Subject: Four-axis column palletizing arm

Dear design office,

We build end-of-line packing cells for food and drink plants. Our customers are short of people to stack cartons, so we want our own floor-mounted, four-axis column palletizing arm. We expect to sell 200 a year.

It must carry 65 kg, gripper included, at 2,000 mm from the column's axis, with 1,800 mm of lift. Packs measure up to 600 x 400 mm. The tool face must come down to 800 mm above the floor or lower. We need 300° of swing at 100°/s, 500 mm/s of lift, 150°/s at the elbow and 250°/s at the wrist, and the tool must return to within ±0.5 mm.

The halls are dry but full of card dust, and run two shifts. Nothing may stand higher than 3,600 mm. Conveyor frames stand close to the foot: below 450 mm, no turning part may sweep beyond 400 mm from the axis. The arm may weigh 700 kg at most. It stands on four M20 anchors on a 480 mm square.

Grippers bolt to ISO 9409-1-100-6-M8. They need 24 V, two valve outputs, two sensor inputs and an 8 mm air line. Our cabinet supplies 380 V three-phase, for 7.15 kW of motors in all. Whatever carries 380 V needs IP40.

If the power fails, the load must stay up and every axis must stop before its end stop. Routine greasing must not need covers off, and the cables between floor and column must be replaceable without taking the column down.

The arm should cost us no more than €15,000 to build, without the cabinet. Our works mills, turns, cuts and bends sheet and tube, welds, prints plastics and paints. We buy castings, forgings, extrusions, mouldings, stampings, gears and circuit boards from regular suppliers.

Kind regards,
Head of engineering

## Design

**What 65 kg at two metres asks**

The payload weighs 65 x 9.81 = 638 N and tilts the column with 638 x 2.0 = 1,276 N m. With the arm's own weight I estimate 2,100 N m. Payload, links and carriage should come to about 198 kg, so 198 x 9.81 = 1.94 kN hangs on the lift.

**Which part turns, and what drives it**

1. **The whole column turns.** The alternative is a fixed column with a shoulder joint on the carriage. The shoulder's reducer and motor, 63 kg, would then ride on the lift and add 0.62 kN, and the column would stand in the way of the swing. At the foot the same drive costs the lift nothing.

2. **A hollow cycloidal reducer carries the column.** Its bearings take 8,800 N m against 2,100. Payload and outer link have 65 x 2.0² + 24 x 1.7² = 329 kg m². Reaching 100°/s in 0.5 s takes 329 x 3.5 = 1,150 N m for these alone. The 2.9 kW servo gives 9.2 x 153 x 0.8 = 1,126 N m; I rate it at 1,100, with 2,750 peak. The reducer is rated at 1,960 N m, so its supplier must confirm the short peaks.

3. **The motor stands behind the column, on a gear train with an idler.** A motor on the axis would block the cables. With only a pinion of 30 teeth and a centre gear of 132, module 2, the motor would stand 162 mm from the axis. Its 180 mm frame would then cut into the column, whose rear is at 116 mm. An idler of 44 teeth moves it to 250 mm and leaves 44 mm clear. The tail's corners sweep about 357 mm.

4. **The column's stop slides.** The brief's ±150° might just do with a fixed stop. I give ±170°, so that pallets can stand almost all round. A fixed stop as wide as this one would then be met at 170.5° and leave the brake no room. The dog instead pushes a trailing stop 25.5° along a trough in the pedestal, to a polyurethane buffer at 196°.

**Lifting past a closed cover**

5. **One fixed-length column is enough.** Travel to the buffers, carriage, strikers and buffers need 1,920 + 420 + 140 = 2,480 mm. A 2,759 mm tube holds this under the roof, so no telescopic mast is needed.

6. **Stiffness sizes the tube: 300 x 200 x 10 mm, in S355.** With the carriage at its top, the payload bends the tube and so lowers the tool by 1.276e6 x 2,370 / (210,000 x 6.39e7) x 2,000 = 0.45 mm, leaving out hand holes and gussets.

7. **Rack and pinion, not a ball screw.** With a 20 mm lead, 500 mm/s needs 1,500 rpm. A 32 mm screw 2.3 m long, fixed at one end and supported at the other, whirls at about 1,000 rpm. A thicker or steeper screw would pass, but a rack is cheaper at this length.

8. **The drive goes round the cover.** A slot in its front for the pinion would let card dust straight onto rails and rack. The cover's front therefore stays unbroken: the carriage wraps round it, and three equal gears bring the drive to a shaft 176 mm from the middle, beyond the cover's edge at 153 mm. The 2 kW servo gives 6.4 x 15 x 0.87 / 0.030 = 2.78 kN, rated at 2.75, against 1.94. Its brake holds 15 x 15 / 0.030 = 7.5 kN.

9. **Two size 30 rails with blocks 310 mm apart.** Tilting loads each block with 2,100 / 0.31 / 2 = 3.4 kN. Rail and rack lie against opposite sides of one milled rib, which sets the mesh.

**Two links, one folding under the other**

10. **1,200 and 800 mm, the outer link below the inner.** This lets the elbow bend 145° either way and brings the tool face down to 725 mm.

11. **Both links are hollow A356 castings with 9 mm walls.** Iron would weigh 2.7 times as much at the same walls, all of it on the lift. Sand moulds suit 200 a year; metal dies for hollow links this long would have too few parts to pay for them. The arched windows also support the cores.

12. **Elbow.** Holding it at 90° while the column turns at 100°/s (1.75 rad/s) takes 65 x 1.75² x 1.2 x 0.8 = 191 N m for the payload, and about 235 with the link. The 1.5 kW servo and 105:1 reducer give 400 N m. The reducer's bearings take 1,660 N m against about 620 at rest. I estimate 1,500 when the lift's brake closes, too near to rely on: this must be worked out from the brake's highest torque, and may call for a softer brake or a larger reducer. The present reducer's 159 mm flange fits the 166 mm barrel.

13. **Wrist.** A 600 x 400 mm pack of 65 kg has 65 x (0.6² + 0.4²) / 12 = 2.8 kg m². Reaching 250°/s in 0.3 s takes 41 N m. The 750 W servo and 61:1 gearbox are used at 100 N m.

**Twelve lines through a turning base**

14. **The harness twists.** A slip ring for power, signals and air would cost more, and endless turning isn't needed. Twelve lines pass through a 58 mm bore and are clamped at both ends, 1,344 mm apart. They twist 170 / 1.344 = 126.5° a metre. Above, each line has its own connection on a plate behind a 200 mm hand hole.

15. **To the arm.** Eight lines hang in an energy chain. Those for wrist and gripper cross the elbow in a free loop through the hollow stop post. A small board on the outer link serves the gripper, beside the air outlet.

**Making 200 a year**

- Pedestal and turret housing: grey iron, sand cast. Feet, joint faces, the seats of reducer and bearings, the gear room and the stop's trough are milled.
- Column: stock tube, bar and laser-cut plate, welded and stress relieved. Both rail seats and the flange are then machined in one clamping, so that the rails stand parallel to the turning axis.
- Carriage plate, saddle and turret deck: S355 blanks, milled.
- Gears and pinion shaft: 42CrMo4, hobbed, teeth induction hardened.
- Covers, brackets and lids: laser-cut sheet, folded where needed, with no tooling.
- Bought: servos with brakes, reducers, gearboxes, rails, rack, chain, bearings, seals, connectors and grease pump.

**Building it from the floor up**

1. Fit stop buffers, trailing stop, column reducer and cable tube to the pedestal.
2. Add centre gear, housing, idler and deck, then set the column on its round and diamond pins.
3. Wire the junction plate on the bench. Pass it in through the hand hole, harness first, and clamp the lower end through the pedestal's window.
4. Fit column motor, rails, rack and side strip, then the saddle with its pinion shaft.
5. Hang the cover, then close the carriage plate round it and build up the lift drive.
6. Assemble both links with their drives on the bench and bolt them on as one arm.
7. Hang the chain, lay in and plug the leads, close the hand holes, grease, and set the zeros.

In service the harness comes out the way it went in. A hand pump on the carriage greases four blocks and the pinion; the gearing has outside grease points.

**Against the brief**

- 65 kg at 2,000 mm: to be tested with a proof load. The drives and the column's bearings are rated for it; the elbow's aren't yet shown to bear the lift's braking, and the wrist gearbox's supplier must confirm its bearings.
- Lift 780 + 1,020 = 1,800 mm: met. Lowest tool face 725 mm, limit 800: met.
- Swing 340°, for 300°: met.
- Speeds 100°/s (the column's drive could reach 117°/s), 600 mm/s, 171°/s and 296°/s, for 100, 500, 150 and 250: met, with the motors at about 3,000 rpm at most.
- Return within ±0.5 mm: to be tested. Play in the column's two gear meshes gives 0.48 / 132 / 34.86 x 2,000 = 0.21 mm at the tool. The reducers' lost motion comes on top, 0.58 mm for each arc minute at the column; their suppliers must state it first.
- Height: met, 3,219 of 3,600 mm at the pump's lever with the carriage on its upper buffers.
- Sweep below 450 mm: met, about 357 of 400 mm.
- Mass: met, 618 of 700 kg.
- Anchors (four 24 mm holes on 480 mm), tool face (six M8 on 100 mm), gripper's supply (24 V, two outputs, two inputs, 8 mm air), 380 V and 2.9 + 2 + 1.5 + 0.75 = 7.15 kW: met.
- IP40 on 380 V parts: missed as drawn. A 5 mm gap under the pedestal leads to the power socket's open back, which needs a closed shell; the rest is to be tested. The column has an open 10 mm vent and the links have windows, so cables and plugs must be tight by themselves. The 24 V tool board lies open.
- Card dust and two shifts: to be tested. On the pinion's side the space between cover and column stays open, so some dust can reach the rack. It needs a brush strip, which isn't in the model yet. For two shifts, the lives of bearings, gears and twisting cables must be worked out.
- Power failure: the lift's brake holds the load. Stopping is to be tested; I estimate at most 20.5° of the column's 26° from 100°/s, 12° of the elbow's 20°, and under 50 of the lift's 60 mm. The wrist has no end stop; only the controller limits it.
- Greasing without removing covers: met.
- Harness changed with the column standing: met.
- €15,000: not costed; quotes are needed before release. Rack, sand castings, stock tube, untooled sheet and the twisting harness serve it.

From the 117°/s that its drive could reach, the column's brake would need 24° and have only 2° to spare, too little for a brake that wears. The controller therefore limits the column to 100°/s. This cuts the run to 24 x 100 / 117 = 20.5° at most and leaves 5.5°, but makes long swings slower. The stopping test must be passed with this limit.

Weak spots still open: the outer link needs four chills where its ribs meet the wrist barrel, and the foundry must prove them on a cut-up casting. The tool flange can sit about 0.07 mm off centre, so the tool's point is taught after fitting.

design.py (build123d, millimetres) builds the pieces and their assembly, and ends with product, the parts list, where each made piece names the folder of its shop programs. Its other words: bodies: what moves as one, the first standing still; joins: how the copies of a body hold; joints: a tree, each at 0 in the pose drawn; lifts_off: kept on by its weight, or free to be pulled out; stops: copies that meet at the end of a range; loops: pins that close a linkage; couples: gears, screws, belts and cables; followers: pushed along until they touch; cables: drawn only; order: each copy with the way it comes from, and how far; show: about six seconds of the product at work; stands: false if it is held, hung or bolted down; mounted: what a wall, door or bench holds; limp: a chain's hinge; pushed: stays until it is moved on; yearly: how many are made in a year; spec: the ratings, loads, sizes and flows of such a product; drives: what moves each axis; tools: tool points with their payload; tolerances: datums, sizes and fits that matter, by piece. Part 1 of 6:

FILE: design.py
"""Four-axis column palletizer: 65 kg at 2,000 mm, 1,800 mm of lift."""

import functools
import math
from typing import NamedTuple

from build123d import *


# ---------------------------------------------------------------- axes and levels
INNER_LINK, OUTER_LINK, PAYLOAD = 1200, 800, 65
COLUMN_WORK, WRIST_RANGE = 170, 360  # the controller's ranges, each way; the elbow's is 145
COLUMN_RUN = 26  # beyond the column's range, until its buffer is met; the brake needs 20.5 at most from full speed
LIFT_DOWN, LIFT_UP = 780, 1020
SWITCH_RUN, BUFFER_RUN = 8, 60  # beyond each end of it, until a switch opens and the buffers are met; the brake needs under 50 from full speed
SEAT_Z, HOUSING_Z, DECK_Z, FLANGE_Z, TUBE_Z, CAP_Z = 205, 262, 324, 346, 366, 3125
CARRIAGE_Z, LIFT_AXIS_Z, ELBOW_Z = 1505, 1586, 1701
DRAFT, LEAD_IN = 1, 0.5
ZERO_ANGLE, ZERO_D, ZERO_DEPTH = 100, 6, 8  # holes for the gauge that sets an axis to zero
SLOT_FREE = 1  # a dowel that only clocks a piece stands in a slot of its own width, H7, and is free by so much each way along it


class Bearing(NamedTuple):
    bore: float
    d: float
    w: float
    ring: float  # the inner ring's outside
    collar: float  # that bears on the inner ring
    relief: float  # inside the shoulder that bears on the outer ring


IDLER_BEARING, LIFT_IDLER_BEARING = Bearing(17, 35, 10, 22.8, 22, 28), Bearing(25, 52, 15, 33.6, 31, 44)  # 6003 and 6205
SHAFT_BEARING, GEAR_BEARING = Bearing(35, 72, 17, 46.9, 42, 62), Bearing(30, 62, 16, 40.4, 39, 52)  # 6207 and 6206
JOURNAL_PRESS = 0.01  # k5 to m5

# ---------------------------------------------------------------- pedestal
FOOT, FOOT_CORNER, FOOT_UNDER, FOOT_TOP, FOOT_PAD = 570, 15, 5, 22, 117
FOOT_WAIST_X, FOOT_WAIST_Y = 271, 216
ANCHOR_PITCH, ANCHOR_HOLE, ANCHOR_SEAT = 480, 24, 44  # M20 anchors
CONE_FOOT_R, CONE_TOP_R, CONE_TOP, NECK_R, NECK_TOP = 262, 196, 216, 178, 243
CONE_FLAT, FLAT_LEAN = 208, 1.5
PEDESTAL_WALL, PEDESTAL_RIB, CUP_D, CUP_Z, CUP_UNDER, CABLE_WAY = 12, 10, 290, 213, 183, 110
GALLERY_R, GALLERY_Z = 170, 222  # the stop dog runs here, under the reducer's ring
TROUGH_W, TROUGH_Z, TROUGH_UNDER, TROUGH_CORNER, STOP_PLAY = 24, 198, 186, 5, 0.5  # the trailing stop slides in it, with this play a side
LUG_ANGLE, WING_ANGLE, DOG_PIN_ANGLE, DOG_PIN_D, WING_T, DOG_H = 6, 14, 9, 12, 9, 20  # the dog; its angles go to each side
NOSE_ANGLE, SHOE_ANGLE, STOP_BUFFER_ANGLE, SHOE_CORNER = 3.5, 11, 8, 1  # the trailing stop and each of its buffers, to each side
STOP_BUFFER_H, STOP_BUFFER_PRESS, STOP_GAP = 22, 0.6, 1  # the gap is where dog and trailing stop pass over each other
BOX_END, BOX_HALF, BOX_TOP, BOX_WALL = 330, 90, 165, 10
WINDOW_W, WINDOW_H, PANEL_W, PANEL_H, PANEL_T, PANEL_Z = 136, 112, 170, 138, 4, 88
FORK_PAD_X, FORK_PAD_W, FORK_PAD_Y, FORK_PAD_TOP = 76, 34, 221, 132  # the pads run down to the foot
FORK_HOLE_Z, FORK_PAD_CORNER, FORK_PAD_BLEND, FLAT_BLEND = (58, 116), 12, 3, 6
RATING_W, RATING_H, RATING_T, RATING_Z = 80, 62, 1, 142
CAST_STOCK, TOOLING_D = 3, 15

# ---------------------------------------------------------------- column drive
MODULE, GEAR_FACE, GEAR_HUB, BACKLASH = 2, 20, 1.5, 0.12
PINION_TEETH, IDLER_TEETH, CENTRE_TEETH, GEAR_WEB, GEAR_RIM = 30, 44, 132, 12, 230
IDLER_X = MODULE * (CENTRE_TEETH + IDLER_TEETH) / 2
MOTOR_X = IDLER_X + MODULE * (IDLER_TEETH + PINION_TEETH) / 2
GEAR_Z = DECK_Z - GEAR_HUB - GEAR_FACE
COLUMN_RATIO, RING_D, RING_T = 34.86, 336, 17
CARRIER_D, CASE_D, CARRIER_CIRCLE, CASE_CIRCLE, CARRIER_BORE = 260, 284, 200, 312, 78  # hollow cycloidal reducer, size 200
SUN_PILOT, SUN_CIRCLE, REDUCER_PLAY = 90, 110, 0.05  # the play is a side
CABLE_TUBE_D, CABLE_TUBE_BORE, CABLE_TUBE_FLANGE, CABLE_TUBE_LIP = 70, 58, 104, 6
CABLE_TUBE_PILOT, CABLE_TUBE_SEAL_Z = 14, 7
CLAMP_D, CLAMP_SEAT, CLAMP_L = 64, 62, 25  # the seat squeezes the rubber onto the cables
CLAMP_RING_W, CLAMP_RING_BORE, CLAMP_RING_T, CABLE_TUBE_CIRCLE = 76, 57, 3, 90
PILOT_RING, GROOVE_W, GROOVE_DEPTH = (74, 2.5), 3.4, 2  # the O-ring of the cable tube and of the elbow's adapter
COLLAR_D, DECK_D, TAIL_END, TAIL_HALF, TAIL_CORNER = 340, 424, 346, 90, 6
TAIL_FLAT, TAIL_DRESSED = 0.2, 18  # where the casting's gate is milled off
GEAR_ROOM_R, PINION_WELL_D, PINION_WELL_Z = 52, 54, 282
FILL_X, FILL_UNDER = 215, 12  # the turret's grease plug
STAND_H, STAND_PLATE, STAND_NECK, STAND_BORE, STAND_SPIGOT, STAND_SPIGOT_H = 58, 16, 124, 68, 80, 5
PINION_HUB = 50

# ---------------------------------------------------------------- column
TUBE_W, TUBE_DEPTH, TUBE_FRONT, TUBE_CORNER = 300, 200, -84, 15
TUBE_WALL = 10
TUBE_X, TUBE_REAR = TUBE_FRONT + TUBE_DEPTH / 2, TUBE_FRONT + TUBE_DEPTH
FLANGE_D, FLANGE_CIRCLE, FLANGE_BORE, FLANGE_NOTCH = 440, 392, 80, 132
GUSSET_H, GUSSET_W, GUSSET_TIP, GUSSET_T, GUSSET_X = 600, 52, 4, 15, (-64, 80)
CAP_T, CAP_TONGUE, CAP_TONGUE_W = 6, -122, 90
EYE_X, EYE_Z, BOSS_W, BOSS_H = -15, 2127, 45, 35
VENT_X, VENT_Z, VENT_D = 20, 1063, 10
RAIL_Z, RAIL_L, RAIL_Y, RAIL_PITCH, RAIL_SCREWS = 1835, 2400, 88, 80, 30  # profile rail 30
RAIL_W, RAIL_H, BLOCK_H, BLOCK_W, BLOCK_L, BLOCK_PITCH = 28, 26, 45, 60, 97.4, 40
SEAT_W, SEAT_BAR, SEAT_T, SEAT_BRIM = 80, 10, 6, 8
RAIL_X = TUBE_FRONT - SEAT_T
RACK_W, RACK_TEETH, RACK_HOLE_TEETH, RACK_HOLE_Y, RACK_BACK_Y = 24, 320, 20, 132, 124
RACK_PITCH = math.pi * MODULE
RACK_HOLE_Z = [RAIL_Z + (k - 8.5) * RACK_HOLE_TEETH * RACK_PITCH for k in range(18)]
RACK_Z = RACK_HOLE_Z[0] - RACK_HOLE_TEETH * RACK_PITCH / 2
STOP_L, STOP_W, STOP_H, BUFFER_X, BUFFER_Y, BUFFER_D, BUFFER_H = 70, 110, 30, -126, 30, 50, 50
BUFFER_THREAD, BUFFER_STUD = 10, 28
STRIKER_L, STRIKER_W, STRIKER_T, STRIKER_Y = 50, 46, 20, 32  # the switches pass between the strikers
SWITCH_FACE_X, SWITCH_L, SWITCH_PLUG_GRIP = -132, 73, 6
FLANGE_PIN_D, FLANGE_PIN_L, FLANGE_PIN_SEAT, FLANGE_PIN_Y = 10, 30, 16, 110  # one round pin and one diamond pin locate the column
DIAMOND, DIAMOND_SHANK, DIAMOND_PRESS = (16, 7.5), 12, 0.02  # its shank is caught under the flange
COLUMN_HOLE_D, JUNCTION_HOLE_D, COLUMN_LID_RIM, COLUMN_LID_T = 120, 200, 15, 3  # hand holes in the rear wall
SWITCH_REACH, JUNCTION_REACH = 45, 100  # from a hand hole's middle to its switch or to the junction plate
JUNCTION_Z, JUNCTION_W, JUNCTION_LEG, JUNCTION_DROP, JUNCTION_T = 1690, 120, 40, 125, 4  # the long front leg carries the harness's upper clamp
POWER_X, POWER_Y, SIGNAL_X, SIGNAL_Y = (-18, 22), 22, (54, 82), (15, 45)  # its sockets, with room for a socket spanner and for fingers
HARNESS_JAW_W, HARNESS_JAW_T, HARNESS_JAW_LEDGE, HARNESS_SCREW_Y = 92, 44, 3, 39
COVER_X, COVER_W, COVER_T, COVER_LIP, COVER_BEND, COVER_SCREW_PITCH = -166, 306, 2.5, 13, 4, 104
END_BRIM, END_H, END_RIB, END_REAR, END_SCREW, END_HOLE_X, END_HOLE_Y = 4, 20, 12, -88, 13, -105, 30
FOOT_REAR = TUBE_FRONT - TUBE_WALL - 2  # the lower brim ends short of the fillet weld at the tube's foot
END_GAP, HUNG_GAP = 4, 1  # from the brims to cover and strip, for a weldment that is 3 long or short; the cover hangs from the upper end
COVER_Z, BRIM_Z = TUBE_Z + END_BRIM + END_GAP, CAP_Z + CAP_T
COVER_L, STRIP_L = BRIM_Z - HUNG_GAP - COVER_Z, BRIM_Z - END_GAP - COVER_Z
STRIP_DEPTH, STRIP_FOOT, STRIP_LIP, STRIP_T, STRIP_BEND = 43, 28.5, 15, 2, 4  # the saddle runs between cover and strip

# ---------------------------------------------------------------- carriage and lift drive
CARRIAGE_H, CARRIAGE_HALF, CARRIAGE_X, CARRIAGE_WEB, CARRIAGE_LEG, CARRIAGE_BEVEL = 420, 171, -186, 17, 16, 7
SADDLE_T, SADDLE_SHOULDER, SADDLE_EAR, BLOCK_V = 16, 7, 50, (55, 365)
PAD_D, PAD_L, PAD_PRESS, PAD_PLAY, PAD_U, PAD_V = 16, 16, 0.1, 0.5, 134, (16, 365)  # they guide the cover through the carriage
SADDLE_X = RAIL_X - BLOCK_H
LEG_Y, LEG_SCREW_V = CARRIAGE_HALF - CARRIAGE_LEG / 2, (20, 140, 205, 270, 335, 400)
GEAR_STEP = MODULE * IDLER_TEETH
PINION_Y, PINION_V = 2 * GEAR_STEP, LIFT_AXIS_Z - CARRIAGE_Z  # the drive passes round the cover's far edge
PINION_X, PINION_FACE, SHAFT_D = RAIL_X - 2, 24, 32
GUARD_ROOM_R, GUARD_SCREW_R, GUARD_FLAT, GUARD_H, GUARD_FLOOR, GUARD_SCREW_ANGLE = 33.5, 44, 24, 41, 3, 71
LIFT_BASE_T, LIFT_BASE_NEAR, CASE_T, CASE_NEAR, CASE_FAR, CASE_H, CASE_CORNER = 18, 150, 33, 85, 232, 120, 4
CASE_DEEP, CASE_FLOOR, CASE_PORTS, CASE_PORT_L = 55, 3, (-160, -190), 16  # beyond the gearbox the case closes over the bearings
HUB_SEAL, GEAR_HUB_L = (50, 72, 8), 21  # shaft, bore, width; a transfer gear's hub runs out through it
GEAR_CAVITY_D, GEAR_W = 98, GEAR_FACE + 2 * GEAR_HUB
CASE_X = CARRIAGE_X - LIFT_BASE_T
GEARBOX_X = CASE_X - CASE_T
LIFT_RATIO, GEARBOX_FLANGE, GEARBOX_D, GEARBOX_L, GEARBOX_ADAPTER = 15, 115, 112, 76, 37
GEARBOX_PILOT, GEARBOX_PILOT_H, GEARBOX_CIRCLE = 110, 5, 130  # planetary gearbox, size 120
LEDGE_U, LEDGE_W, LEDGE_H, LEDGE_T = 78, 40, 15, 30
PUMP_U, PUMP_V = 124, 331
DISTRIBUTOR_U, DISTRIBUTOR_V, OUTLET_PITCH, OUTLETS = -47, 479, 15, 6
HOLDER_W, HOLDER_H, HOLDER_T, HOLDER_V = 158, 95, 5, 395
FACE_SCREW_SPOTS, LEG_SIDE_SCREW, SADDLE_SIDE_SCREW_V = [(110, 182), (128, 156), (-128, 184)], (400, 28), (389, 411)  # spare tapped holes in the carriage, each closed by its screw

# ---------------------------------------------------------------- energy chain and its brackets
CHAIN_PITCH, CHAIN_H, CHAIN_W, CHAIN_Y, CHAIN_X, CHAIN_Z = 30, 56, 90, -248, 24, 1745
CHAIN_FIXED_RUN, CHAIN_TURNS, CHAIN_MOVING_RUN = 26, 11, 25
CHAIN_END_L, CHAIN_END_HOLES = 75, (((40, 60), 15), ((24, 39), 30))  # an end bracket's two patterns: along it, and to each side
CHAIN_FRONT_X = CHAIN_X - CHAIN_PITCH / math.tan(math.pi / 2 / CHAIN_TURNS)
CHAIN_END_Z = CHAIN_Z - (CHAIN_FIXED_RUN - CHAIN_MOVING_RUN) * CHAIN_PITCH
BRACKET_T, BRACKET_BEND, BRACKET_OUT = 5, 5, -303
FIXED_TOP, FIXED_H, FIXED_WING_X = 1925, 156, 2
FIXED_ARM, FIXED_FOOT_X, FIXED_SCREW_PITCH = 64, -25, 46  # the foot is as deep as an M50 gland needs
MOVING_TOP, MOVING_H, MOVING_FOOT_Y, MOVING_STEP_Y, GUIDE_X, GUIDE_W, GUIDE_H = 1810, 95, -100, -132, -114, 48, 460
GUIDE_FLANGE = 28
WING_SCREW, WING_SLOT, WING_SLOT_SIZE = (-132, -13), (-178, -75), (14, 6)  # x, and down from the moving bracket's top
CHAIN_JAW_L, CHAIN_JAW_H, CHAIN_JAW_BEVEL, CHAIN_SCREW_PITCH = 96, 18, 2.5, 81  # the strain relief at the chain's moving end
CHAIN_JAW_GRIP = 0.5  # its grooves are so much smaller than their lines
EXIT_X, EXIT_Z = CHAIN_X - 9, FIXED_TOP - FIXED_ARM / 2
FITTING_THREAD_L, FITTING_L, FITTING_WASHER = 15, 39, 2
INSERT_L, INSERT_LEAD, INSERT_SQUEEZE, INLET_SQUEEZE = 20, 2, 2.5, 1.8  # a slit rubber insert with a hole for each line; the inlet's holds the least rubber


class Fitting(NamedTuple):
    thread: float
    bore: float
    d: float


LINK_FITTING, EXIT_FITTING = Fitting(40, 34, 50), Fitting(50, 43, 60)  # glands M40 and M50, which clamp to 28 and to 35

# ---------------------------------------------------------------- links (heights from the elbow's parting)
LINK_WALL, LINK_EDGE, LINK_BLEND, RIB_T, RIB_EDGE, PAD_SUNK = 9, 4, 30, 14, 5, 1
BLEND_SUNK = 0.5  # a blend ends so far inside its barrel
ELBOW_D, ELBOW_H = 166, 161
INNER_W, INNER_UNDER, INNER_TOP = 90, 11, 156
INNER_ARCH_R, INNER_ARCH_H, INNER_SILL, INNER_ARCH_X = 70, 66, 60, [332 + 220 * k for k in range(3)]
INNER_RIB_Z, INNER_RIB_TIP, ROOT_RIB_TIP = (48, 120), 228, 866
ROOT_X = INNER_LINK + CARRIAGE_X
ROOT_T, ROOT_HALF, ROOT_UNDER, ROOT_BOLT_Y, ROOT_BOLT_Z = 20, 95, -35, 74, (-18, 84, 143)
ROOT_GUSSET_TIP, ROOT_GUSSET_T, LUG_W, LUG_TOP = 826, 16, 40, 194
BOLT_PAD_Y, BOLT_PAD_Z, BOLT_PAD_CUT = 60, ((-42, 2), (62, 106), (128, 166)), 10
INLET_X, INLET_Z, INNER_OUTLET_X, HAND_HOLE_X, MOTOR_GLAND_X = 932, 84, 270, 935, (160, 196)
ELBOW_RATIO, ELBOW_FLANGE_D, ELBOW_FLANGE_T, ELBOW_SEAT = 105, 159, 20, 28  # cycloidal reducer, size 42
ELBOW_PILOT, ELBOW_PILOT_H, ELBOW_CIRCLE, ELBOW_OUTPUT, ELBOW_OUTPUT_CIRCLE = 136, 26, 148, 118, 90
ELBOW_ROOM, ELBOW_ROOM_Z = 140, (72, 137)
POST_D, POST_BORE, POST_SPIGOT, POST_SEAT, POST_PLAY = 36, 26, 46, 28, 0.05  # the elbow's stop: a hollow post in the outlet under the inner link
POST_BOSS_L, POST_ROOF, POST_WAY, POST_SCREW_L = 66, 6, 28, 20  # its boss ties both side walls, and a set screw in the far one keeps it from turning
STOP_SLEEVE_D, STOP_SLEEVE_BORE, STOP_SLEEVE_L = 50, 35, 45
CLIP_X, CLIP_Y, CLIP_BORE, CLIP_D, CLIP_W, CLIP_T, CLIP_SCREW, CLIP_END = 830, -41, 18, 22.6, 14.4, 1.8, 17, 23  # a P-clip under the inner link, for the lift motor's leads
ADAPTER_T, ADAPTER_CORNER, ADAPTER_SPIGOT, ADAPTER_SPIGOT_H, ADAPTER_CIRCLE = 23, 172, 70, 8, 92
GREASE_ANGLE, GREASE_Z = 286, 147
FILL_ANGLE, FILL_Z, LEVEL_Z = 106, 66, 124  # grease goes in below until it shows at the level plug, which leaves a fifth of the room to air
ADAPTER_PLAY = 0.06  # a side
JOINT_GAP = 1
HUB_D, HUB_H, HUB_RECESS, HUB_FLOOR, HUB_ROOM, HUB_LID_D, HUB_LID_T, HUB_LID_SUNK = 158, 129, 10, 28, 124, 146, 2, 5
OUTER_W, OUTER_UNDER, OUTER_WAIST, OUTER_WAIST_X = 84, -122, -26, (-330, -595)
OUTER_ARCH_R, OUTER_ARCH_H, OUTER_SILL, OUTER_ARCH_X = 41, 38, -91, [-190 - 132 * k for k in range(4)]
OUTER_RIB_Z, HUB_RIB_TIP, WRIST_RIB_TIP = (-102, -45), -122, -636
OUTER_OUTLET_X, BOARD_X = -150, -525
WRIST_D, WRIST_H, ACCESS_ANGLE, ACCESS_Z, ACCESS_D = 140, 138, 280, -85, 16
WRIST_RATIO, WRIST_ROOM, WRIST_PILOT, WRIST_PILOT_H, WRIST_FLANGE_D, WRIST_FLANGE_T = 61, 120, 104, 18, 128, 8
WRIST_CIRCLE, WRIST_GEARBOX_L, WRIST_OUTPUT, WRIST_OUTPUT_L, WRIST_OUTPUT_CIRCLE = 117, 91, 63, 38, 50
TOOL_H, TOOL_FLOOR, TOOL_BORE, TOOL_SEAT, TOOL_WAY = 56, 23, 131, 19, 30
TOOL_CIRCLE, TOOL_RECESS, TOOL_RECESS_H = 100, 63, 6  # ISO 9409-1-100-6-M8
LID_L, LID_W, LID_PITCH, GLAND_PLATE_T, LID_T, LID_OPENING = 100, 68, (84, 52), 6, 3, 46
BOARD_PLATE_L, BOARD_PLATE_W, BOARD_PLATE_T, BOARD_PLATE_PITCH, BOARD_SEAT_L = 80, 58, 4, (68, 46), 110
PCB_L, PCB_W, PCB_T, PCB_R, PCB_X, PCB_PITCH, PCB_SPACER = 46, 34, 1.6, 2, -11, (38, 26), 3
AIR_SPOT, TOOL_CABLE_SPOT, BOARD_OPENING_X, BOARD_OPENING = (23, -9), (23, 10), 19, 40
LEAD_X, LEAD_HOLE, LEAD_D, GRIPPER_SOCKET_X, GRIPPER_SOCKET_Z = BOARD_X - 48, 8, 4, -680, -74  # the lead to the gripper's socket in the far wall

LOOM = {  # name: diameter, colour; in this order the lines lie round the base's harness, the signals toward their sockets
    "lower switch": (4, "black"), "column encoder": (6, "green"), "wrist encoder": (6, "green"), "air": (8, "blue"), "wrist power": (9, "orange"), "column power": (13, "orange"),
    "elbow power": (12, "orange"), "lift power": (12, "orange"), "tool": (6, "black"), "elbow encoder": (6, "green"), "lift encoder": (6, "green"), "upper switch": (4, "black"),
}
# Radius and angle of each line in an insert, with webs of 2 or more; the exit's eight lie in this order across the chain
EXIT_WAYS = {"lift power": (11, 0), "lift encoder": (14, 305), "wrist power": (12.5, 180), "air": (3.5, 245), "tool": (13, 265), "wrist encoder": (14, 225), "elbow encoder": (14, 55), "elbow power": (11, 110)}
INLET_WAYS = {"elbow power": (8, 0), "wrist power": (9.5, 95), "air": (10, 275), "elbow encoder": (11, 155), "wrist encoder": (3.5, 185), "tool": (11, 220)}
LOOP_WAYS = {"wrist power": (6.5, 0), "air": (7, 180), "wrist encoder": (8, 90), "tool": (8, 270)}
TUBE_RING, CHAIN_ROOM, GLAND_THREADS = 21, 72, (20, 16)  # the glands of a motor's power and encoder leads


class Coupler(NamedTuple):
    """A panel socket that is fitted from the rear, with its nut and its plug."""

    thread: float
    face: float  # above the flange's seat
    flange: float
    tail: float
    nut: tuple  # across flats, height
    mate: float  # the plug's thread
    mate_l: float  # which stands out of the face, or goes into it
    plug_d: float
    plug_l: float


POWER_COUPLER, SIGNAL_COUPLER = Coupler(25, 12, 30, 20, (30, 3.5), 23, 10, 27, 70), Coupler(16, 10, 20, 13, (19, 2.8), 12, -8.5, 20, 46.5)  # M23 and M12 A
COUPLER_FLANGE_T, COUPLER_FLAT, COUPLER_PLAY = 3, 0.9, 0.15  # a flat on the thread keeps a socket from turning; the play is a side


class Servo(NamedTuple):
    frame: float
    corner: float
    flange: float
    body: float
    body_l: float
    cap: float
    length: float
    pilot: float
    pilot_h: float
    circle: float
    screw: int
    shaft: float
    shaft_l: float
    key: tuple  # width, height, length, depth in the shaft
    tap: int
    plug: float
    plug_z: float


LARGE = Servo(180, 232, 18, 174, 226, 104, 296, 114.3, 3.2, 200, 12, 35, 79, (10, 8, 50, 5), 12, 36, 140)
MEDIUM = Servo(130, 165, 12, 124, 151, 80, 198, 110, 6, 145, 8, 22, 58, (6, 6, 32, 3.5), 6, 36, 95)
SMALL = Servo(80, 104, 8, 78, 112, 65, 130, 70, 3, 90, 6, 19, 40, (6, 6, 20, 3.5), 6, 16, 66)
BELL_AT, SEAM = 0.77, 0.8  # the rear bell holds the brake, and begins at this share of the body
SHOULDER_PROUD = 0.8  # a shaft's shoulder stands so far beyond the pilot
SHAFT_KEY = (10, 8, 40, 5)  # DIN 6885

# ---------------------------------------------------------------- holes
UP, DOWN, FORE, AFT, NEAR, FAR = (0, 0, 1), (0, 0, -1), (-1, 0, 0), (1, 0, 0), (0, -1, 0), (0, 1, 0)
LOW = (Align.CENTER, Align.CENTER, Align.MIN)
PITCH = {3: 0.5, 4: 0.7, 5: 0.8, 6: 1, 8: 1.25, 10: 1.5, 12: 1.75, 16: 2}
CLEAR = {3: 3.4, 4: 4.5, 5: 5.5, 6: 6.6, 8: 9, 10: 11, 12: 13.5, 16: 17.5}
HEAD = {3: 5.5, 4: 7, 5: 8.5, 6: 10, 8: 13, 10: 16, 12: 18, 16: 24}
COUNTERBORE = {5: 10, 6: 11, 8: 15, 10: 18}
DRILL_POINT = 0.3  # of the diameter


class Holes(NamedTuple):
    """Like holes that enter at the spots and run one way."""

    spots: list
    way: tuple
    d: float
    depth: float
    blind: bool = False
    thread: float = 0
    thread_depth: float = 0
    pitch: float = 0
    head: float = 0
    sunk: float = 0
    reamed: bool = False
    lead: float = 0


class Slot(NamedTuple):
    """An upright slot for a dowel: the two centres at its mouth, its width and its floor's level."""

    ends: list
    w: float
    floor: float


def slotted(w, spot, locator, floor):
    """It points at the dowel or spigot that locates the piece."""
    way = Vector(locator[0] - spot[0], locator[1] - spot[1]).normalized()
    return Slot([Vector(spot) + way * side * SLOT_FREE for side in (-1, 1)], w, floor)


def clearance(m, spots, way, depth, sunk=0):
    return Holes(spots, way, CLEAR[m], depth, head=COUNTERBORE[m] if sunk else 0, sunk=sunk)


def tapped(m, spots, way, depth, blind=False, pitch=None):
    pitch = pitch or PITCH[m]
    return Holes(spots, way, round(m - pitch + 0.01, 1), depth + 3 * pitch * blind, blind, m, depth, pitch)


def reamed(d, spots, way, depth, blind=False):
    return Holes(spots, way, d, depth, blind, reamed=True)


def polar(r, angle, z=0.0, x=0.0):
    return (x + r * math.cos(math.radians(angle)), r * math.sin(math.radians(angle)), z)


def zero_hole(r, z, x=0.0):
    """One of the pair across a joint that the setting gauge's two pins enter when the axis stands at zero."""
    return reamed(ZERO_D, [polar(r + 1, ZERO_ANGLE, z, x)], polar(-1, ZERO_ANGLE), ZERO_DEPTH + 1, blind=True)


def port(spot, way, depth, pitch=None):
    """A grease or air way with an M10 thread at its mouth."""
    return tapped(10, [spot], way, min(14, depth), pitch=pitch)._replace(depth=depth)


def circle(d, count, z, start=0.0, x=0.0):
    return [polar(d / 2, start + 360 * k / count, z, x) for k in range(count)]


def corners(pitch, z, x=0.0):
    return [(x + a * pitch[0] / 2, b * pitch[1] / 2, z) for a in (-1, 1) for b in (-1, 1)]


def level(spots, z):
    return [(x, y, z) for x, y, _ in spots]


def drill(sets):
    """Cuts sets of holes into the part being built."""
    for h in sets:
        start = 0 if h.blind else -0.5
        bits = [(h.d, start, h.depth - start)]
        bits += [(h.thread, start, h.thread_depth - start)] * bool(h.thread) + [(h.head, start, h.sunk)] * bool(h.sunk)
        bit = Solid.make_cylinder(h.d / 2, h.depth - 2 * start, Plane.XY.offset(start))
        for d, a, b in bits[1:]:
            bit = bit.fuse(Solid.make_cylinder(d / 2, b - a, Plane.XY.offset(a)))
        if h.blind:
            bit = bit.fuse(Solid.make_cone(h.d / 2, 0, DRILL_POINT * h.d, Plane.XY.offset(h.depth)))
        if h.lead:
            bit = bit.fuse(Solid.make_cone(h.d / 2 + h.lead, h.d / 2, h.lead))
        add([bit.solid().moved(Location(Plane(spot, z_dir=h.way))) for spot in h.spots], mode=Mode.SUBTRACT)


def cut_slot(s):
    a, b = s.ends
    with BuildSketch() as outline:
        SlotCenterToCenter(2 * SLOT_FREE, s.w)
    extrude(Plane((a + b) / 2, x_dir=b - a, z_dir=(0, 0, s.floor - a.Z)) * outline.sketch, abs(s.floor - a.Z), mode=Mode.SUBTRACT)


def turn(profile, mode=Mode.ADD, x=0.0):
    """Revolves (radius, height) points about an upright axis."""
    face = Face(Wire.make_polygon([(x + r, 0, z) for r, z in profile]))
    revolve(face, Axis((x, 0, 0), UP), mode=mode)


def disc(d, z0, z1, x=0.0, y=0.0, mode=Mode.ADD):
    add(Solid.make_cylinder(d / 2, z1 - z0, Plane((x, y, z0))), mode=mode)


def bore(d, mouth, floor, x=0.0, y=0.0, lead=LEAD_IN):
    """A seat with a lead-in at its mouth."""
    disc(d, min(mouth, floor), max(mouth, floor), x, y, Mode.SUBTRACT)
    if lead:
        add(Solid.make_cone(d / 2 + lead, d / 2, lead, Plane((x, y, mouth), z_dir=(0, 0, floor - mouth))), mode=Mode.SUBTRACT)


def block(x0, x1, y0, y1, z0, z1, mode=Mode.ADD):
    add(Solid.make_box(x1 - x0, y1 - y0, z1 - z0, Plane((x0, y0, z0))), mode=mode)


def plate(width, height, thickness, corner, holes):
    with BuildPart() as flat:
        with BuildSketch():
            RectangleRounded(width, height, corner)
        extrude(amount=thickness)
        drill(holes)
    return flat.part


def square(side, diagonal):
    """A motor flange's outline: a square with its corners turned off."""
    with BuildSketch() as outline:
        Rectangle(side, side)
        Circle(diagonal / 2, mode=Mode.INTERSECT)
    return outline.sketch


def folded(points, thickness, radius):
    """The section of a bent sheet, which lies to the left of the line through the points."""
    ways = [(Vector(b) - Vector(a)).normalized() for a, b in zip(points, points[1:])]
    lefts = [Vector(-w.Y, w.X) * thickness for w in ways]
    other = [Vector(p) + n for p, n in zip(points, [lefts[0], *(a + b for a, b in zip(lefts, lefts[1:])), lefts[-1]])]
    face = Face(Wire.make_polygon([*map(Vector, points), *other[::-1]]))
    for p, q, a, b in zip(points[1:], other[1:], ways, ways[1:]):
        inside, outside = (q, Vector(p)) if a.cross(b).Z > 0 else (Vector(p), q)
        for corner, r in ((inside, radius), (outside, radius + thickness)):
            face = face.fillet_2d(r, [min(face.vertices(), key=lambda v: (Vector(v) - corner).length)])
    return face if face.normal_at().Z > 0 else -face


@functools.cache
def teeth(count):
    """Involute teeth of 20 degrees, the first on +x."""
    pitch_r, angle = MODULE * count / 2, math.radians(20)
    base, root, tip = pitch_r * math.cos(angle), pitch_r - 1.25 * MODULE, pitch_r + MODULE
    involute = lambda a: math.tan(a) - a
    half = lambda r: math.degrees((math.pi * MODULE / 2 - BACKLASH) / (2 * pitch_r) + involute(angle) - involute(math.acos(min(base / r, 1))))
    low, edges = max(base, root), []
    for k in range(count):
        at = lambda r, side, k=k: polar(r, 360 * k / count + side * half(r))
        for side in (-1, 1):
            edges.append(Edge.make_three_point_arc(at(low, side), at(0.55 * low + 0.45 * tip, side), at(tip, side)))
            if low > root:
                edges.append(Edge.make_line(at(root, side), at(low, side)))
        edges.append(Edge.make_three_point_arc(at(tip, -1), at(tip, 0), at(tip, 1)))
        edges.append(Edge.make_line(at(root, 1), at(root, -1, k + 1)))
    face = Face(Wire.combine(edges)[0])
    return face if face.normal_at().Z > 0 else -face


def toothed(count, z, face):
    extrude(teeth(count).moved(Pos(0, 0, z)), face)


def hub_keyway(bore_d, key, z0, z1):
    width, height, _, depth = key
    block(0, bore_d / 2 + height - depth + 0.3, -width / 2, width / 2, z0, z1, Mode.SUBTRACT)


def key_place(shaft_d, key, z):
    return Location(Plane((shaft_d / 2 - key[3], 0, z), x_dir=UP, z_dir=AFT))


def shaft_keyway(shaft_d, key, z):
    with BuildSketch() as slot:
        SlotOverall(key[2], key[0])
    extrude(key_place(shaft_d, key, z) * slot.sketch, key[1], mode=Mode.SUBTRACT)


# ================================================================ pedestal
FLAT = Plane((0, -CONE_FLAT, FOOT_TOP), x_dir=AFT, z_dir=(0, -math.cos(math.radians(FLAT_LEAN)), math.sin(math.radians(FLAT_LEAN))))
RATING_PLACE = Location(FLAT) * Pos(0, RATING_Z - FOOT_TOP)
PANEL_PLACE = Location(Plane((BOX_END, 0, PANEL_Z), x_dir=FAR, z_dir=AFT))
ANCHOR_FLOOR = FOOT_TOP - 1


def onto(place, spots):
    return [tuple((place * Pos(*p)).position) for p in spots]


RATING_HOLES = clearance(3, corners((RATING_W - 10, RATING_H - 10), RATING_T), DOWN, RATING_T)
PANEL_HOLES = clearance(5, corners((PANEL_W - 16, PANEL_H - 16), PANEL_T), DOWN, PANEL_T)
CARRIER_BOLTS = clearance(12, circle(CARRIER_CIRCLE, 12, CUP_UNDER, 15), UP, SEAT_Z - CUP_UNDER)
CARRIER_DOWEL = polar(CARRIER_CIRCLE / 2, 90, SEAT_Z)
CARRIER_SLOT = slotted(10, CARRIER_DOWEL, (0, 0), SEAT_Z - 11)
# The dog meets the trailing stop just beyond the column's range, and pushes it along its trough, while the brake acts, to a buffer at either end.
STOP_R, SHOE_W, COLUMN_RANGE = CASE_CIRCLE / 2, TROUGH_W - 2 * STOP_PLAY, COLUMN_WORK + COLUMN_RUN
TRAIL_RANGE = COLUMN_RANGE - 180 + LUG_ANGLE + NOSE_ANGLE
TROUGH_ANGLE = TRAIL_RANGE + SHOE_ANGLE + 2 * STOP_BUFFER_ANGLE
GREASE_OUTLET = tapped(14, [(CARRIER_CIRCLE / 2, 0, CUP_UNDER)], UP, 16, pitch=1)._replace(depth=SEAT_Z - CUP_UNDER)  # used grease leaves at the reducer's foot
PEDESTAL_HOLES = [
    GREASE_OUTLET,
    zero_hole(NECK_R, (GALLERY_Z + NECK_TOP) / 2),
    Holes(corners((ANCHOR_PITCH, ANCHOR_PITCH), ANCHOR_FLOOR), DOWN, ANCHOR_HOLE, ANCHOR_FLOOR),
    CARRIER_BOLTS,
    tapped(5, onto(PANEL_PLACE, level(PANEL_HOLES.spots, 0)), FORE, 12, blind=True),
    tapped(3, onto(RATING_PLACE, level(RATING_HOLES.spots, 0)), tuple(-FLAT.z_dir), 7, blind=True),
    *(tapped(10, [(x, side * (FORK_PAD_Y + 2), z) for x in (-FORK_PAD_X, FORK_PAD_X) for z in FORK_HOLE_Z], (0, -side, 0), 16, blind=True) for side in (-1, 1)),
]


def sector(width, angle, corner=0.0, r=STOP_R):
    """A stretch of a ring about the column's axis, which reaches so far to each side of +x."""
    with BuildSketch() as outline:
        Circle(r + width / 2)
        Circle(r - width / 2, mode=Mode.SUBTRACT)
        Polygon((0, 0), polar(4 * r, -angle)[:2], polar(4 * r, angle)[:2], align=None, mode=Mode.INTERSECT)
        if corner:
            fillet(outline.vertices(), corner)
    return outline.sketch


def in_front(z, outline):
    return Pos(0, 0, z) * Rot(0, 0, 180) * outline


def trough_outline():
    return in_front(TROUGH_Z, sector(TROUGH_W, TROUGH_ANGLE, TROUGH_CORNER))


def foot_outline():
    end = FOOT / 2 - FOOT_PAD
    with BuildSketch() as foot:
        RectangleRounded(FOOT, FOOT, FOOT_CORNER)
        for waist, angles in ((FOOT_WAIST_X, (0, 180)), (FOOT_WAIST_Y, (90, 270))):
            rise = FOOT / 2 - waist
            r = (end**2 + rise**2) / (2 * rise)
            with Locations(*(polar(waist + r, a) for a in angles)):
                Circle(r, mode=Mode.SUBTRACT)
    return foot.sketch


@functools.cache
def fork_pad():
    """A pad for a fork-lift bracket, blended into the near flat."""
    half, low = FORK_PAD_W / 2, FOOT_TOP - 2
    with BuildPart() as pad:
        with BuildSketch(Plane.XZ.offset(FORK_PAD_Y + 2)) as face:
            Polygon((-half - 1, low), (half + 1, low), (half - 1, FORK_PAD_TOP), (1 - half, FORK_PAD_TOP), align=None)
            fillet(face.vertices().group_by(Axis.Y)[-1], FORK_PAD_CORNER)
        extrude(amount=-FORK_PAD_W)
        split(bisect_by=Plane(Pos(0, -FORK_PAD_Y - 2, low) * Rot(90 - DRAFT, 0, 0)), keep=Keep.BOTTOM)
        fillet(pad.faces().sort_by(Axis.Y)[0].edges().filter_by(lambda e: e.center().Z > FOOT_TOP), FORK_PAD_BLEND - 1)
        with BuildSketch(FLAT.offset(-BLEND_SUNK)):  # the wall behind it, for the blend
            with Locations((0, low - FOOT_TOP)):
                Rectangle(2 * FORK_PAD_W, FORK_PAD_TOP, align=(Align.CENTER, Align.MIN))
        extrude(amount=-FORK_PAD_W)
        root = lambda e: abs(FLAT.to_local_coords(e.center()).Z + BLEND_SUNK) < 1e-3 and abs(e.center().X) < half + 1 and FOOT_TOP < e.center().Z < FORK_PAD_TOP + 1
        fillet(pad.edges().filter_by(root), FORK_PAD_BLEND)
        split(bisect_by=FLAT.offset(-BLEND_SUNK / 2))
    return pad.part


@functools.cache
def pedestal_blank():
    """The outside as cast, with stock under the corner pads and in the reducer's seat."""
    with BuildPart() as blank:
        with BuildSketch(Plane.XZ) as side:
            Polygon((0, FOOT_TOP - 2), (CONE_FOOT_R + 7, FOOT_TOP - 2), (CONE_FOOT_R + 7, FOOT_TOP), (CONE_FOOT_R, FOOT_TOP), (CONE_TOP_R, CONE_TOP), (NECK_R, CONE_TOP + 4),
                    (NECK_R - 1, NECK_TOP), (GALLERY_R + 0.5, NECK_TOP), (GALLERY_R, GALLERY_Z), (CUP_D / 2 + 0.3, GALLERY_Z), (CUP_D / 2, CUP_Z),
                    (CARRIER_D / 2 - 3, CUP_Z), (CARRIER_D / 2 - 4, SEAT_Z + CAST_STOCK), (0, SEAT_Z + CAST_STOCK), align=None)
            for spot, r in (((CONE_FOOT_R, FOOT_TOP), 8), ((CONE_TOP_R, CONE_TOP), 14), ((NECK_R, CONE_TOP + 4), 5), ((NECK_R - 1, NECK_TOP), 3), ((GALLERY_R, GALLERY_Z), 2)):
                fillet(side.vertices().sort_by_distance(spot)[0], r)
        revolve(axis=Axis.Z)
        with BuildSketch(Plane.YZ) as flats:  # both flats, blended into the foot
            toe, head = CONE_FLAT + FLAT_BLEND + 1, CONE_FLAT - (TUBE_Z - FOOT_TOP) * math.tan(math.radians(FLAT_LEAN))
            Polygon((0, 0), (toe, 0), (toe, FOOT_TOP), (CONE_FLAT, FOOT_TOP), (head, TUBE_Z), (0, TUBE_Z), align=None)
            fillet(flats.vertices().sort_by_distance((CONE_FLAT, FOOT_TOP))[0], FLAT_BLEND)
            mirror(about=Plane.YZ)
        extrude(amount=FOOT / 2, both=True, mode=Mode.INTERSECT)
        add([Rot(0, 0, angle) * Pos(x, 0) * fork_pad() for angle in (0, 180) for x in (-FORK_PAD_X, FORK_PAD_X)])
        extrude(Pos(0, 0, FOOT_UNDER) * foot_outline(), FOOT_TOP - FOOT_UNDER, taper=DRAFT)
        with BuildSketch(Plane.XY.offset(FOOT_UNDER)):
            with GridLocations(FOOT - FOOT_PAD, FOOT - FOOT_PAD, 2, 2):
                RectangleRounded(FOOT_PAD - 2, FOOT_PAD - 2, FOOT_CORNER - 1)
        extrude(amount=-FOOT_UNDER - CAST_STOCK, taper=DRAFT)
        with BuildSketch(Plane.YZ.offset(BOX_END)) as back:  # the connector box
            Polygon((-BOX_HALF - 3, FOOT_UNDER), (BOX_HALF + 3, FOOT_UNDER), (BOX_HALF, BOX_TOP), (-BOX_HALF, BOX_TOP), align=None)
            fillet(back.vertices().group_by(Axis.Y)[-1], 4)
        extrude(amount=NECK_R - BOX_END)
        cast_w, cast_angle = TROUGH_W - 2 * CAST_STOCK, TROUGH_ANGLE - math.degrees(CAST_STOCK / STOP_R)
        extrude(in_front(GALLERY_Z, sector(cast_w, cast_angle, TROUGH_CORNER)), TROUGH_Z + CAST_STOCK - GALLERY_Z, taper=2 * DRAFT, mode=Mode.SUBTRACT)
        extrude(in_front(GALLERY_Z, sector(cast_w, cast_angle, r=CUP_D / 2)), CUP_Z - GALLERY_Z, taper=2 * DRAFT, mode=Mode.SUBTRACT)
    return blank.part


@functools.cache
def pedestal_room():
    """What the core leaves: the ribbed hollow, the connector box and its window."""
    foot_r, cup_r = CONE_FOOT_R - PEDESTAL_WALL - 1, CUP_D / 2 + PEDESTAL_WALL
    with BuildPart() as room:
        turn([(0, FOOT_UNDER - 10), (foot_r, FOOT_UNDER - 10), (foot_r, FOOT_TOP), (CONE_TOP_R - 11, CONE_TOP - 8), (CONE_TOP_R - 16, CONE_TOP - 4), (cup_r + 4, CONE_TOP - 4), (cup_r, CONE_TOP - 8),
              (cup_r, CUP_UNDER + 9), (cup_r - 6, CUP_UNDER + 3), (CARRIER_CIRCLE / 2 + 18, CUP_UNDER + 3), (CARRIER_CIRCLE / 2 + 14, CUP_UNDER - 2), (CARRIER_CIRCLE / 2 - 14, CUP_UNDER - 2),
              (CARRIER_CIRCLE / 2 - 18, CUP_UNDER + 3), (CABLE_WAY / 2, CUP_UNDER + 3), (CABLE_WAY / 2, CUP_Z), (0, CUP_Z)])
        Box(FOOT, 2 * (CONE_FLAT - PEDESTAL_WALL - 3), FOOT, mode=Mode.INTERSECT)
        for angle in range(45, 360, 90):
            with BuildSketch(Plane(Rot(0, 0, angle) * Plane.XZ.location)):
                Polygon((foot_r - 12, FOOT_TOP), (foot_r + 10, FOOT_TOP), (CONE_TOP_R, CONE_TOP), (cup_r - 14, CONE_TOP), (cup_r - 14, CUP_UNDER), align=None)
            extrude(amount=PEDESTAL_RIB / 2, both=True, mode=Mode.SUBTRACT)
        extrude(in_front(TROUGH_UNDER, sector(2 * TROUGH_W + PEDESTAL_WALL, TROUGH_ANGLE + 5, r=GALLERY_R)), CONE_TOP - TROUGH_UNDER, mode=Mode.SUBTRACT)  # the trough's belly
        block(NECK_R - 10, BOX_END - BOX_WALL, BOX_WALL - BOX_HALF + 9, BOX_HALF - BOX_WALL - 9, FOOT_UNDER - 10, BOX_TOP - BOX_WALL)
        with BuildSketch(Plane(PANEL_PLACE)):
            RectangleRounded(WINDOW_W, WINDOW_H, 8)
        extrude(amount=BOX_WALL + 2, both=True)
    return room.part


def make_pedestal():
    with BuildPart() as pedestal:
        add(pedestal_blank())
        add(pedestal_room(), mode=Mode.SUBTRACT)
        block(-FOOT, FOOT, -FOOT, FOOT, -10, 0, Mode.SUBTRACT)
        bore(CARRIER_D, CUP_Z, SEAT_Z)
        extrude(trough_outline(), NECK_TOP - TROUGH_Z, mode=Mode.SUBTRACT)
        disc(CARRIER_CIRCLE + 40, CUP_UNDER - 5, CUP_UNDER, mode=Mode.SUBTRACT)
        for x, y, _ in corners((ANCHOR_PITCH, ANCHOR_PITCH), 0):
            disc(ANCHOR_SEAT, ANCHOR_FLOOR, FOOT_TOP + 1, x, y, Mode.SUBTRACT)
        drill(PEDESTAL_HOLES)
        cut_slot(CARRIER_SLOT)
    return pedestal.part


def make_rating_plate():
    return plate(RATING_W, RATING_H, RATING_T, 3, [RATING_HOLES])


SOCKET_SPOTS, SOCKET_PITCH, SOCKET_CUT, SOCKET_LEVERS = [(16, -35), (16, 35)], (83, 32), (65, 35), (106, 57)  # heavy connector, size 10 B
INLET_SPOT, EARTH_SPOT, OUTLET_SPOT = (-56, 32), (-56, 0), (-56, -32)  # air, earth and used grease
SOCKET_HOLES = tapped(4, [(x + a, y + b, z) for x, y in SOCKET_SPOTS for a, b, z in corners(SOCKET_PITCH, PANEL_T)], DOWN, PANEL_T)
PANEL_TAPS = [SOCKET_HOLES, tapped(14, [(*INLET_SPOT, PANEL_T), (*OUTLET_SPOT, PANEL_T)], DOWN, PANEL_T, pitch=1), tapped(6, [(*EARTH_SPOT, PANEL_T)], DOWN, PANEL_T)]


def make_connector_panel():
    with BuildPart() as panel:
        with BuildSketch():
            RectangleRounded(PANEL_W, PANEL_H, 5)
            with Locations(*SOCKET_SPOTS):
                RectangleRounded(*SOCKET_CUT, 2, mode=Mode.SUBTRACT)
        extrude(amount=PANEL_T)
        drill([PANEL_HOLES, *PANEL_TAPS])
    return panel.part

def make_heavy_socket():
    with BuildPart() as socket:
        add(plate(93, 43, 4, 3, [clearance(4, corners(SOCKET_PITCH, 4), DOWN, 4)]))
        with BuildSketch(Plane.XY.offset(4)):
            RectangleRounded(73, 43, 4)
        extrude(amount=24)
        block(-32, 32, -17, 17, 18, 28, Mode.SUBTRACT)
        block(-29, 29, -15, 15, -16, 0)  # the insert, with its crimp contacts
        with Locations((0, 0, 18)), GridLocations(11, 14, 5, 2):
            Cylinder(1.25, 8, align=LOW)
        block(-12, 12, 14, 17, 18, 26)  # the key that takes the hood one way only
        reach, half = SOCKET_LEVERS[0] / 2, SOCKET_LEVERS[1] / 2
        for x0, x1 in ((-reach, -14), (14, reach)):  # the two locking levers
            for y0, y1 in ((-half, -21), (21, half)):
                block(x0, x1, y0, y1, 12, 24)
        for x in (-reach, reach - 5):
            block(x, x + 5, -half, half, 12, 24)
    return socket.part


def make_air_union():
    with BuildPart() as union:
        with BuildSketch():
            RegularPolygon(17 / 2, 6, major_radius=False)
        extrude(amount=5)
        disc(14, -14, 11)
        disc(12, 11, 14)
        disc(6, -14, 14, mode=Mode.SUBTRACT)
        for z in (-14, 4):
            disc(8, z, z + 10, mode=Mode.SUBTRACT)
    return union.part


def make_grease_outlet():
    with BuildPart() as outlet:
        add(make_air_union())
        disc(8, 4, 22)  # the blanking plug
        disc(11, 22, 26)
    return outlet.part


def make_breather():
    with BuildPart() as breather:
        turn([(0, -8), (4.4, -8), (5, -7.4), (5, 0), (0, 0)])
        with BuildSketch():
            RegularPolygon(2.5, 6, major_radius=False)
        extrude(amount=-4, mode=Mode.SUBTRACT)
    return breather.part


# ================================================================ column drive
RING_TOP, SUN_TOP = HOUSING_Z - SEAT_Z, GEAR_Z - SEAT_Z
CASE_SPOTS = circle(CASE_CIRCLE, 16, 0)[1:]  # the idler takes the place of the sixteenth above the ring, and the stop dog below it
CABLE_TUBE_HOLES = clearance(5, circle(CABLE_TUBE_CIRCLE, 4, -CABLE_TUBE_LIP, 45), UP, CABLE_TUBE_LIP)
CLAMP_RING_TAPS = tapped(5, circle(CABLE_TUBE_CIRCLE, 4, -CABLE_TUBE_LIP), UP, CABLE_TUBE_LIP)
CENTRE_GEAR_HOLES = [clearance(6, circle(SUN_CIRCLE, 6, GEAR_WEB), DOWN, GEAR_WEB), Holes(circle(174, 6, GEAR_WEB, 30), DOWN, 40, GEAR_WEB)]
CARRIER_TAPS = [tapped(12, level(CARRIER_BOLTS.spots, 0), UP, 26, blind=True), tapped(5, level(CABLE_TUBE_HOLES.spots, 0), UP, 14, blind=True)]
RING_TAPS = [tapped(10, circle(CASE_CIRCLE, 16, RING_TOP), DOWN, RING_T)]
DOG_PINS = [polar(STOP_R, side * DOG_PIN_ANGLE) for side in (-1, 1)]
SUN_TAPS = [tapped(6, circle(SUN_CIRCLE, 6, SUN_TOP), DOWN, 9)]
COLUMN_SEAL_Z = RING_TOP + 12


def make_column_reducer_carrier():
    r = CARRIER_D / 2 - REDUCER_PLAY
    with BuildPart() as carrier:
        turn([(CARRIER_BORE / 2, 0), (r - 1, 0), (r, 1), (r, 10), (115, 10), (115, 87), (113, 87), (113, 83), (50, 83), (50, 40), (CARRIER_BORE / 2, 40)])
        drill([*CARRIER_TAPS, reamed(10, level([CARRIER_DOWEL], 0), UP, 14, blind=True), Holes(level(GREASE_OUTLET.spots, 0), UP, 8, 83)])
    return carrier.part


def make_column_reducer_case():
    r = CASE_D / 2 - REDUCER_PLAY
    with BuildPart() as case:
        turn([(131, 10.5), (r, 10.5), (r, RING_TOP - RING_T), (RING_D / 2 - 1, RING_TOP - RING_T), (RING_D / 2, RING_TOP - RING_T + 1), (RING_D / 2, RING_TOP), (r, RING_TOP),
              (r, COLUMN_SEAL_Z - 2), (r - 2.4, COLUMN_SEAL_Z - 2), (r - 2.4, COLUMN_SEAL_Z + 2), (r, COLUMN_SEAL_Z + 2), (r, 92), (r - 1, 93), (70, 93), (70, 88.3), (49.1, 88.3), (49.1, 83.5), (112, 83.5), (112, 87.5), (131, 87.5),
              (131, 69), (116, 69), (116, 32), (131, 32)])
        drill([*RING_TAPS, reamed(DOG_PIN_D, level(DOG_PINS, RING_TOP), DOWN, RING_T)])
    return case.part


def main_bearing(bore_d, outer_d, width):
    """An angular-contact main bearing inside a reducer."""
    with BuildPart() as bearing:
        disc(outer_d, 0, width)
        disc(bore_d + 0.2, 0, width, mode=Mode.SUBTRACT)
        for z in (0, width - 1):
            turn([((3 * bore_d + 2 * outer_d) / 10, z), ((2 * bore_d + 3 * outer_d) / 10, z), ((2 * bore_d + 3 * outer_d) / 10, z + 1), ((3 * bore_d + 2 * outer_d) / 10, z + 1)], Mode.SUBTRACT)
    return bearing.part


def make_column_reducer_sun():
    with BuildPart() as sun:
        turn([(38, 41), (49, 41), (49, SUN_TOP - 9), (65, SUN_TOP - 9), (65, SUN_TOP), (SUN_PILOT / 2, SUN_TOP), (SUN_PILOT / 2, SUN_TOP + 7), (SUN_PILOT / 2 - 1, SUN_TOP + 8), (38, SUN_TOP + 8)])
        drill(SUN_TAPS)
    return sun.part


CABLE_TUBE_L, CABLE_TUBE_PILOT_R = FLANGE_Z - SEAT_Z, CARRIER_BORE / 2 - 0.02
CABLE_TUBE_PROFILE = [(CABLE_TUBE_D / 2 - 1, CABLE_TUBE_L), (CABLE_TUBE_D / 2, CABLE_TUBE_L - 2), (CABLE_TUBE_D / 2, CABLE_TUBE_PILOT), (CABLE_TUBE_PILOT_R - LEAD_IN, CABLE_TUBE_PILOT),
                      (CABLE_TUBE_PILOT_R, CABLE_TUBE_PILOT - LEAD_IN), (CABLE_TUBE_PILOT_R, 0), (CABLE_TUBE_FLANGE / 2, 0), (CABLE_TUBE_FLANGE / 2, -CABLE_TUBE_LIP)]
CABLE_TUBE_GROOVE = (CARRIER_BORE - 2 * GROOVE_DEPTH, CABLE_TUBE_SEAL_Z - GROOVE_W / 2, CABLE_TUBE_SEAL_Z + GROOVE_W / 2)  # floor's diameter, from, to
CLAMP_LEAD = (CLAMP_D - CLAMP_SEAT) / 2 + LEAD_IN


def make_cable_tube():
    r = CABLE_TUBE_BORE / 2
    with BuildPart() as tube:
        turn([*CABLE_TUBE_PROFILE, (r, -CABLE_TUBE_LIP), (r, CABLE_TUBE_L - 1), (r + 1, CABLE_TUBE_L)])
        bore(CLAMP_SEAT, -CABLE_TUBE_LIP, CLAMP_L - CABLE_TUBE_LIP, lead=CLAMP_LEAD)
        add(ring(CARRIER_BORE, *CABLE_TUBE_GROOVE), mode=Mode.SUBTRACT)
        drill([CABLE_TUBE_HOLES, CLAMP_RING_TAPS])
    return tube.part


def share(name, names):
    """Where the middle of a line lies, from 0 to 1, when these lines lie side by side."""
    sizes = [LOOM[other][0] for other in names]
    return (sum(sizes[: names.index(name)]) + LOOM[name][0] / 2) / sum(sizes)


def in_the_tube(name):
    return polar(TUBE_RING, 360 * share(name, list(LOOM)))[:2]


def make_cable_clamp():
    """One grips the harness at the cable tube's foot and one under the junction plate, so that it twists between them and at no socket."""
    with BuildPart() as clamp:
        disc(CLAMP_D, 0, CLAMP_L)
        for name, (d, *_) in LOOM.items():
            disc(d, 0, CLAMP_L, *in_the_tube(name), Mode.SUBTRACT)
    return clamp.part


CLAMP_RING_HOLES = clearance(5, circle(CABLE_TUBE_CIRCLE, 4, 0, 45), UP, CLAMP_RING_T)


def make_clamp_ring():
    """Its flats pass the heads of the tube's screws, so that the harness is freed while the tube stays."""
    with BuildPart() as retainer:
        extrude(square(CLAMP_RING_W, CABLE_TUBE_FLANGE), CLAMP_RING_T)
        disc(CLAMP_RING_BORE, 0, CLAMP_RING_T, mode=Mode.SUBTRACT)
        drill([CLAMP_RING_HOLES])
    return retainer.part


DOG_HOLE = clearance(10, [(STOP_R, 0, DOG_H)], DOWN, DOG_H, sunk=10)
DOG_PIN_HOLE, DOG_SLOT = reamed(DOG_PIN_D, level(DOG_PINS[:1], WING_T), DOWN, WING_T), slotted(DOG_PIN_D, DOG_PINS[1], DOG_PINS[0], WING_T)
DOG_Z = HOUSING_Z - RING_T
SHOE_H, NOSE_H = DOG_Z - DOG_H - STOP_GAP - TROUGH_Z, DOG_Z - WING_T - STOP_GAP - TROUGH_Z


def make_stop_dog():
    """Hangs under the reducer's ring, keyed by a dowel in one wing and clocked by a dowel in the other's slot; the wings keep the trailing stop from tipping."""
    with BuildPart() as dog:
        extrude(sector(SHOE_W, WING_ANGLE), WING_T)
        extrude(sector(SHOE_W, LUG_ANGLE), DOG_H)
        drill([DOG_HOLE, DOG_PIN_HOLE])
        cut_slot(DOG_SLOT)
    return dog.part


def make_trailing_stop():
    with BuildPart() as stop:
        extrude(sector(SHOE_W, SHOE_ANGLE, SHOE_CORNER), SHOE_H)
        extrude(sector(SHOE_W, NOSE_ANGLE), NOSE_H)
    return stop.part


def stop_buffer_outline():
    return sector(TROUGH_W + STOP_BUFFER_PRESS, STOP_BUFFER_ANGLE, TROUGH_CORNER)


def make_stop_buffer():
    """Polyurethane of 55 Shore D, which the drive's peak torque shortens by a third."""
    with BuildPart() as buffer:
        extrude(stop_buffer_outline(), STOP_BUFFER_H)
    return buffer.part


def make_centre_gear():
    with BuildPart() as gear:
        toothed(CENTRE_TEETH, 0, GEAR_FACE)
        bore(SUN_PILOT, 0, GEAR_FACE)
        bore(GEAR_RIM, GEAR_FACE, GEAR_WEB)
        drill(CENTRE_GEAR_HOLES)
    return gear.part


def journal(d, end, shoulder):
    """A shaft's step as (radius, level) points, from its chamfered end to its shoulder."""
    return [(d / 2 - LEAD_IN, end), (d / 2, end - LEAD_IN), (d / 2, shoulder)]


def idler_profile(b):
    return [*journal(b.bore + JOURNAL_PRESS, GEAR_W + b.w - 0.5, GEAR_W), (b.collar / 2, GEAR_W), (b.collar / 2, GEAR_W - GEAR_HUB)]


def idler_for(b):
    profile = idler_profile(b)
    end = profile[0][1]
    with BuildPart() as idler:
        toothed(IDLER_TEETH, GEAR_HUB, GEAR_FACE)
        turn([(0, end), *profile, *((r, GEAR_W - z) for r, z in profile[::-1]), (0, GEAR_W - end)])
    return idler.part


def make_idler():
    return idler_for(IDLER_BEARING)


def bearing_seat(b, mouth, way, x=0.0, play=0.0):
    """A blind seat for an outer ring, relieved under the inner one."""
    bore(b.d, mouth, mouth + way * (b.w + play), x)
    bore(b.relief, mouth, mouth + way * (b.w + 1), x, lead=0)


MOTOR_Z = FLANGE_Z + STAND_H
MOTOR_PINION_L = MOTOR_Z - LARGE.pilot_h - SHOULDER_PROUD - GEAR_Z


def make_motor_pinion():
    with BuildPart() as pinion:
        toothed(PINION_TEETH, 0, GEAR_FACE)
        disc(PINION_HUB, GEAR_FACE, MOTOR_PINION_L)
        bore(LARGE.shaft, MOTOR_PINION_L, 0)
        hub_keyway(LARGE.shaft, LARGE.key, 0, MOTOR_PINION_L)
    return pinion.part


END_WASHERS = {"pinion": (46, 5, LARGE.tap), "gear": (GEAR_BEARING.collar, 4, 8)}  # diameter, thickness, screw


def end_washer(d, thickness, m):
    with BuildPart() as washer:
        disc(d, 0, thickness)
        drill([clearance(m, [(0, 0, 0)], UP, thickness)])
    return washer.part


def make_pinion_washer():
    return end_washer(*END_WASHERS["pinion"])


def make_gear_washer():
    return end_washer(*END_WASHERS["gear"])


HOUSING_H, DECK_T = DECK_Z - HOUSING_Z, FLANGE_Z - DECK_Z
GEAR_FLOOR = HOUSING_H - GEAR_W
TAIL_SPOTS = [(x, y, 0) for x in (255, TAIL_END - 20) for y in (18 - TAIL_HALF, TAIL_HALF - 18)]
TAIL_DOWELS = [(290, y, 0) for y in (18 - TAIL_HALF, TAIL_HALF - 18)]
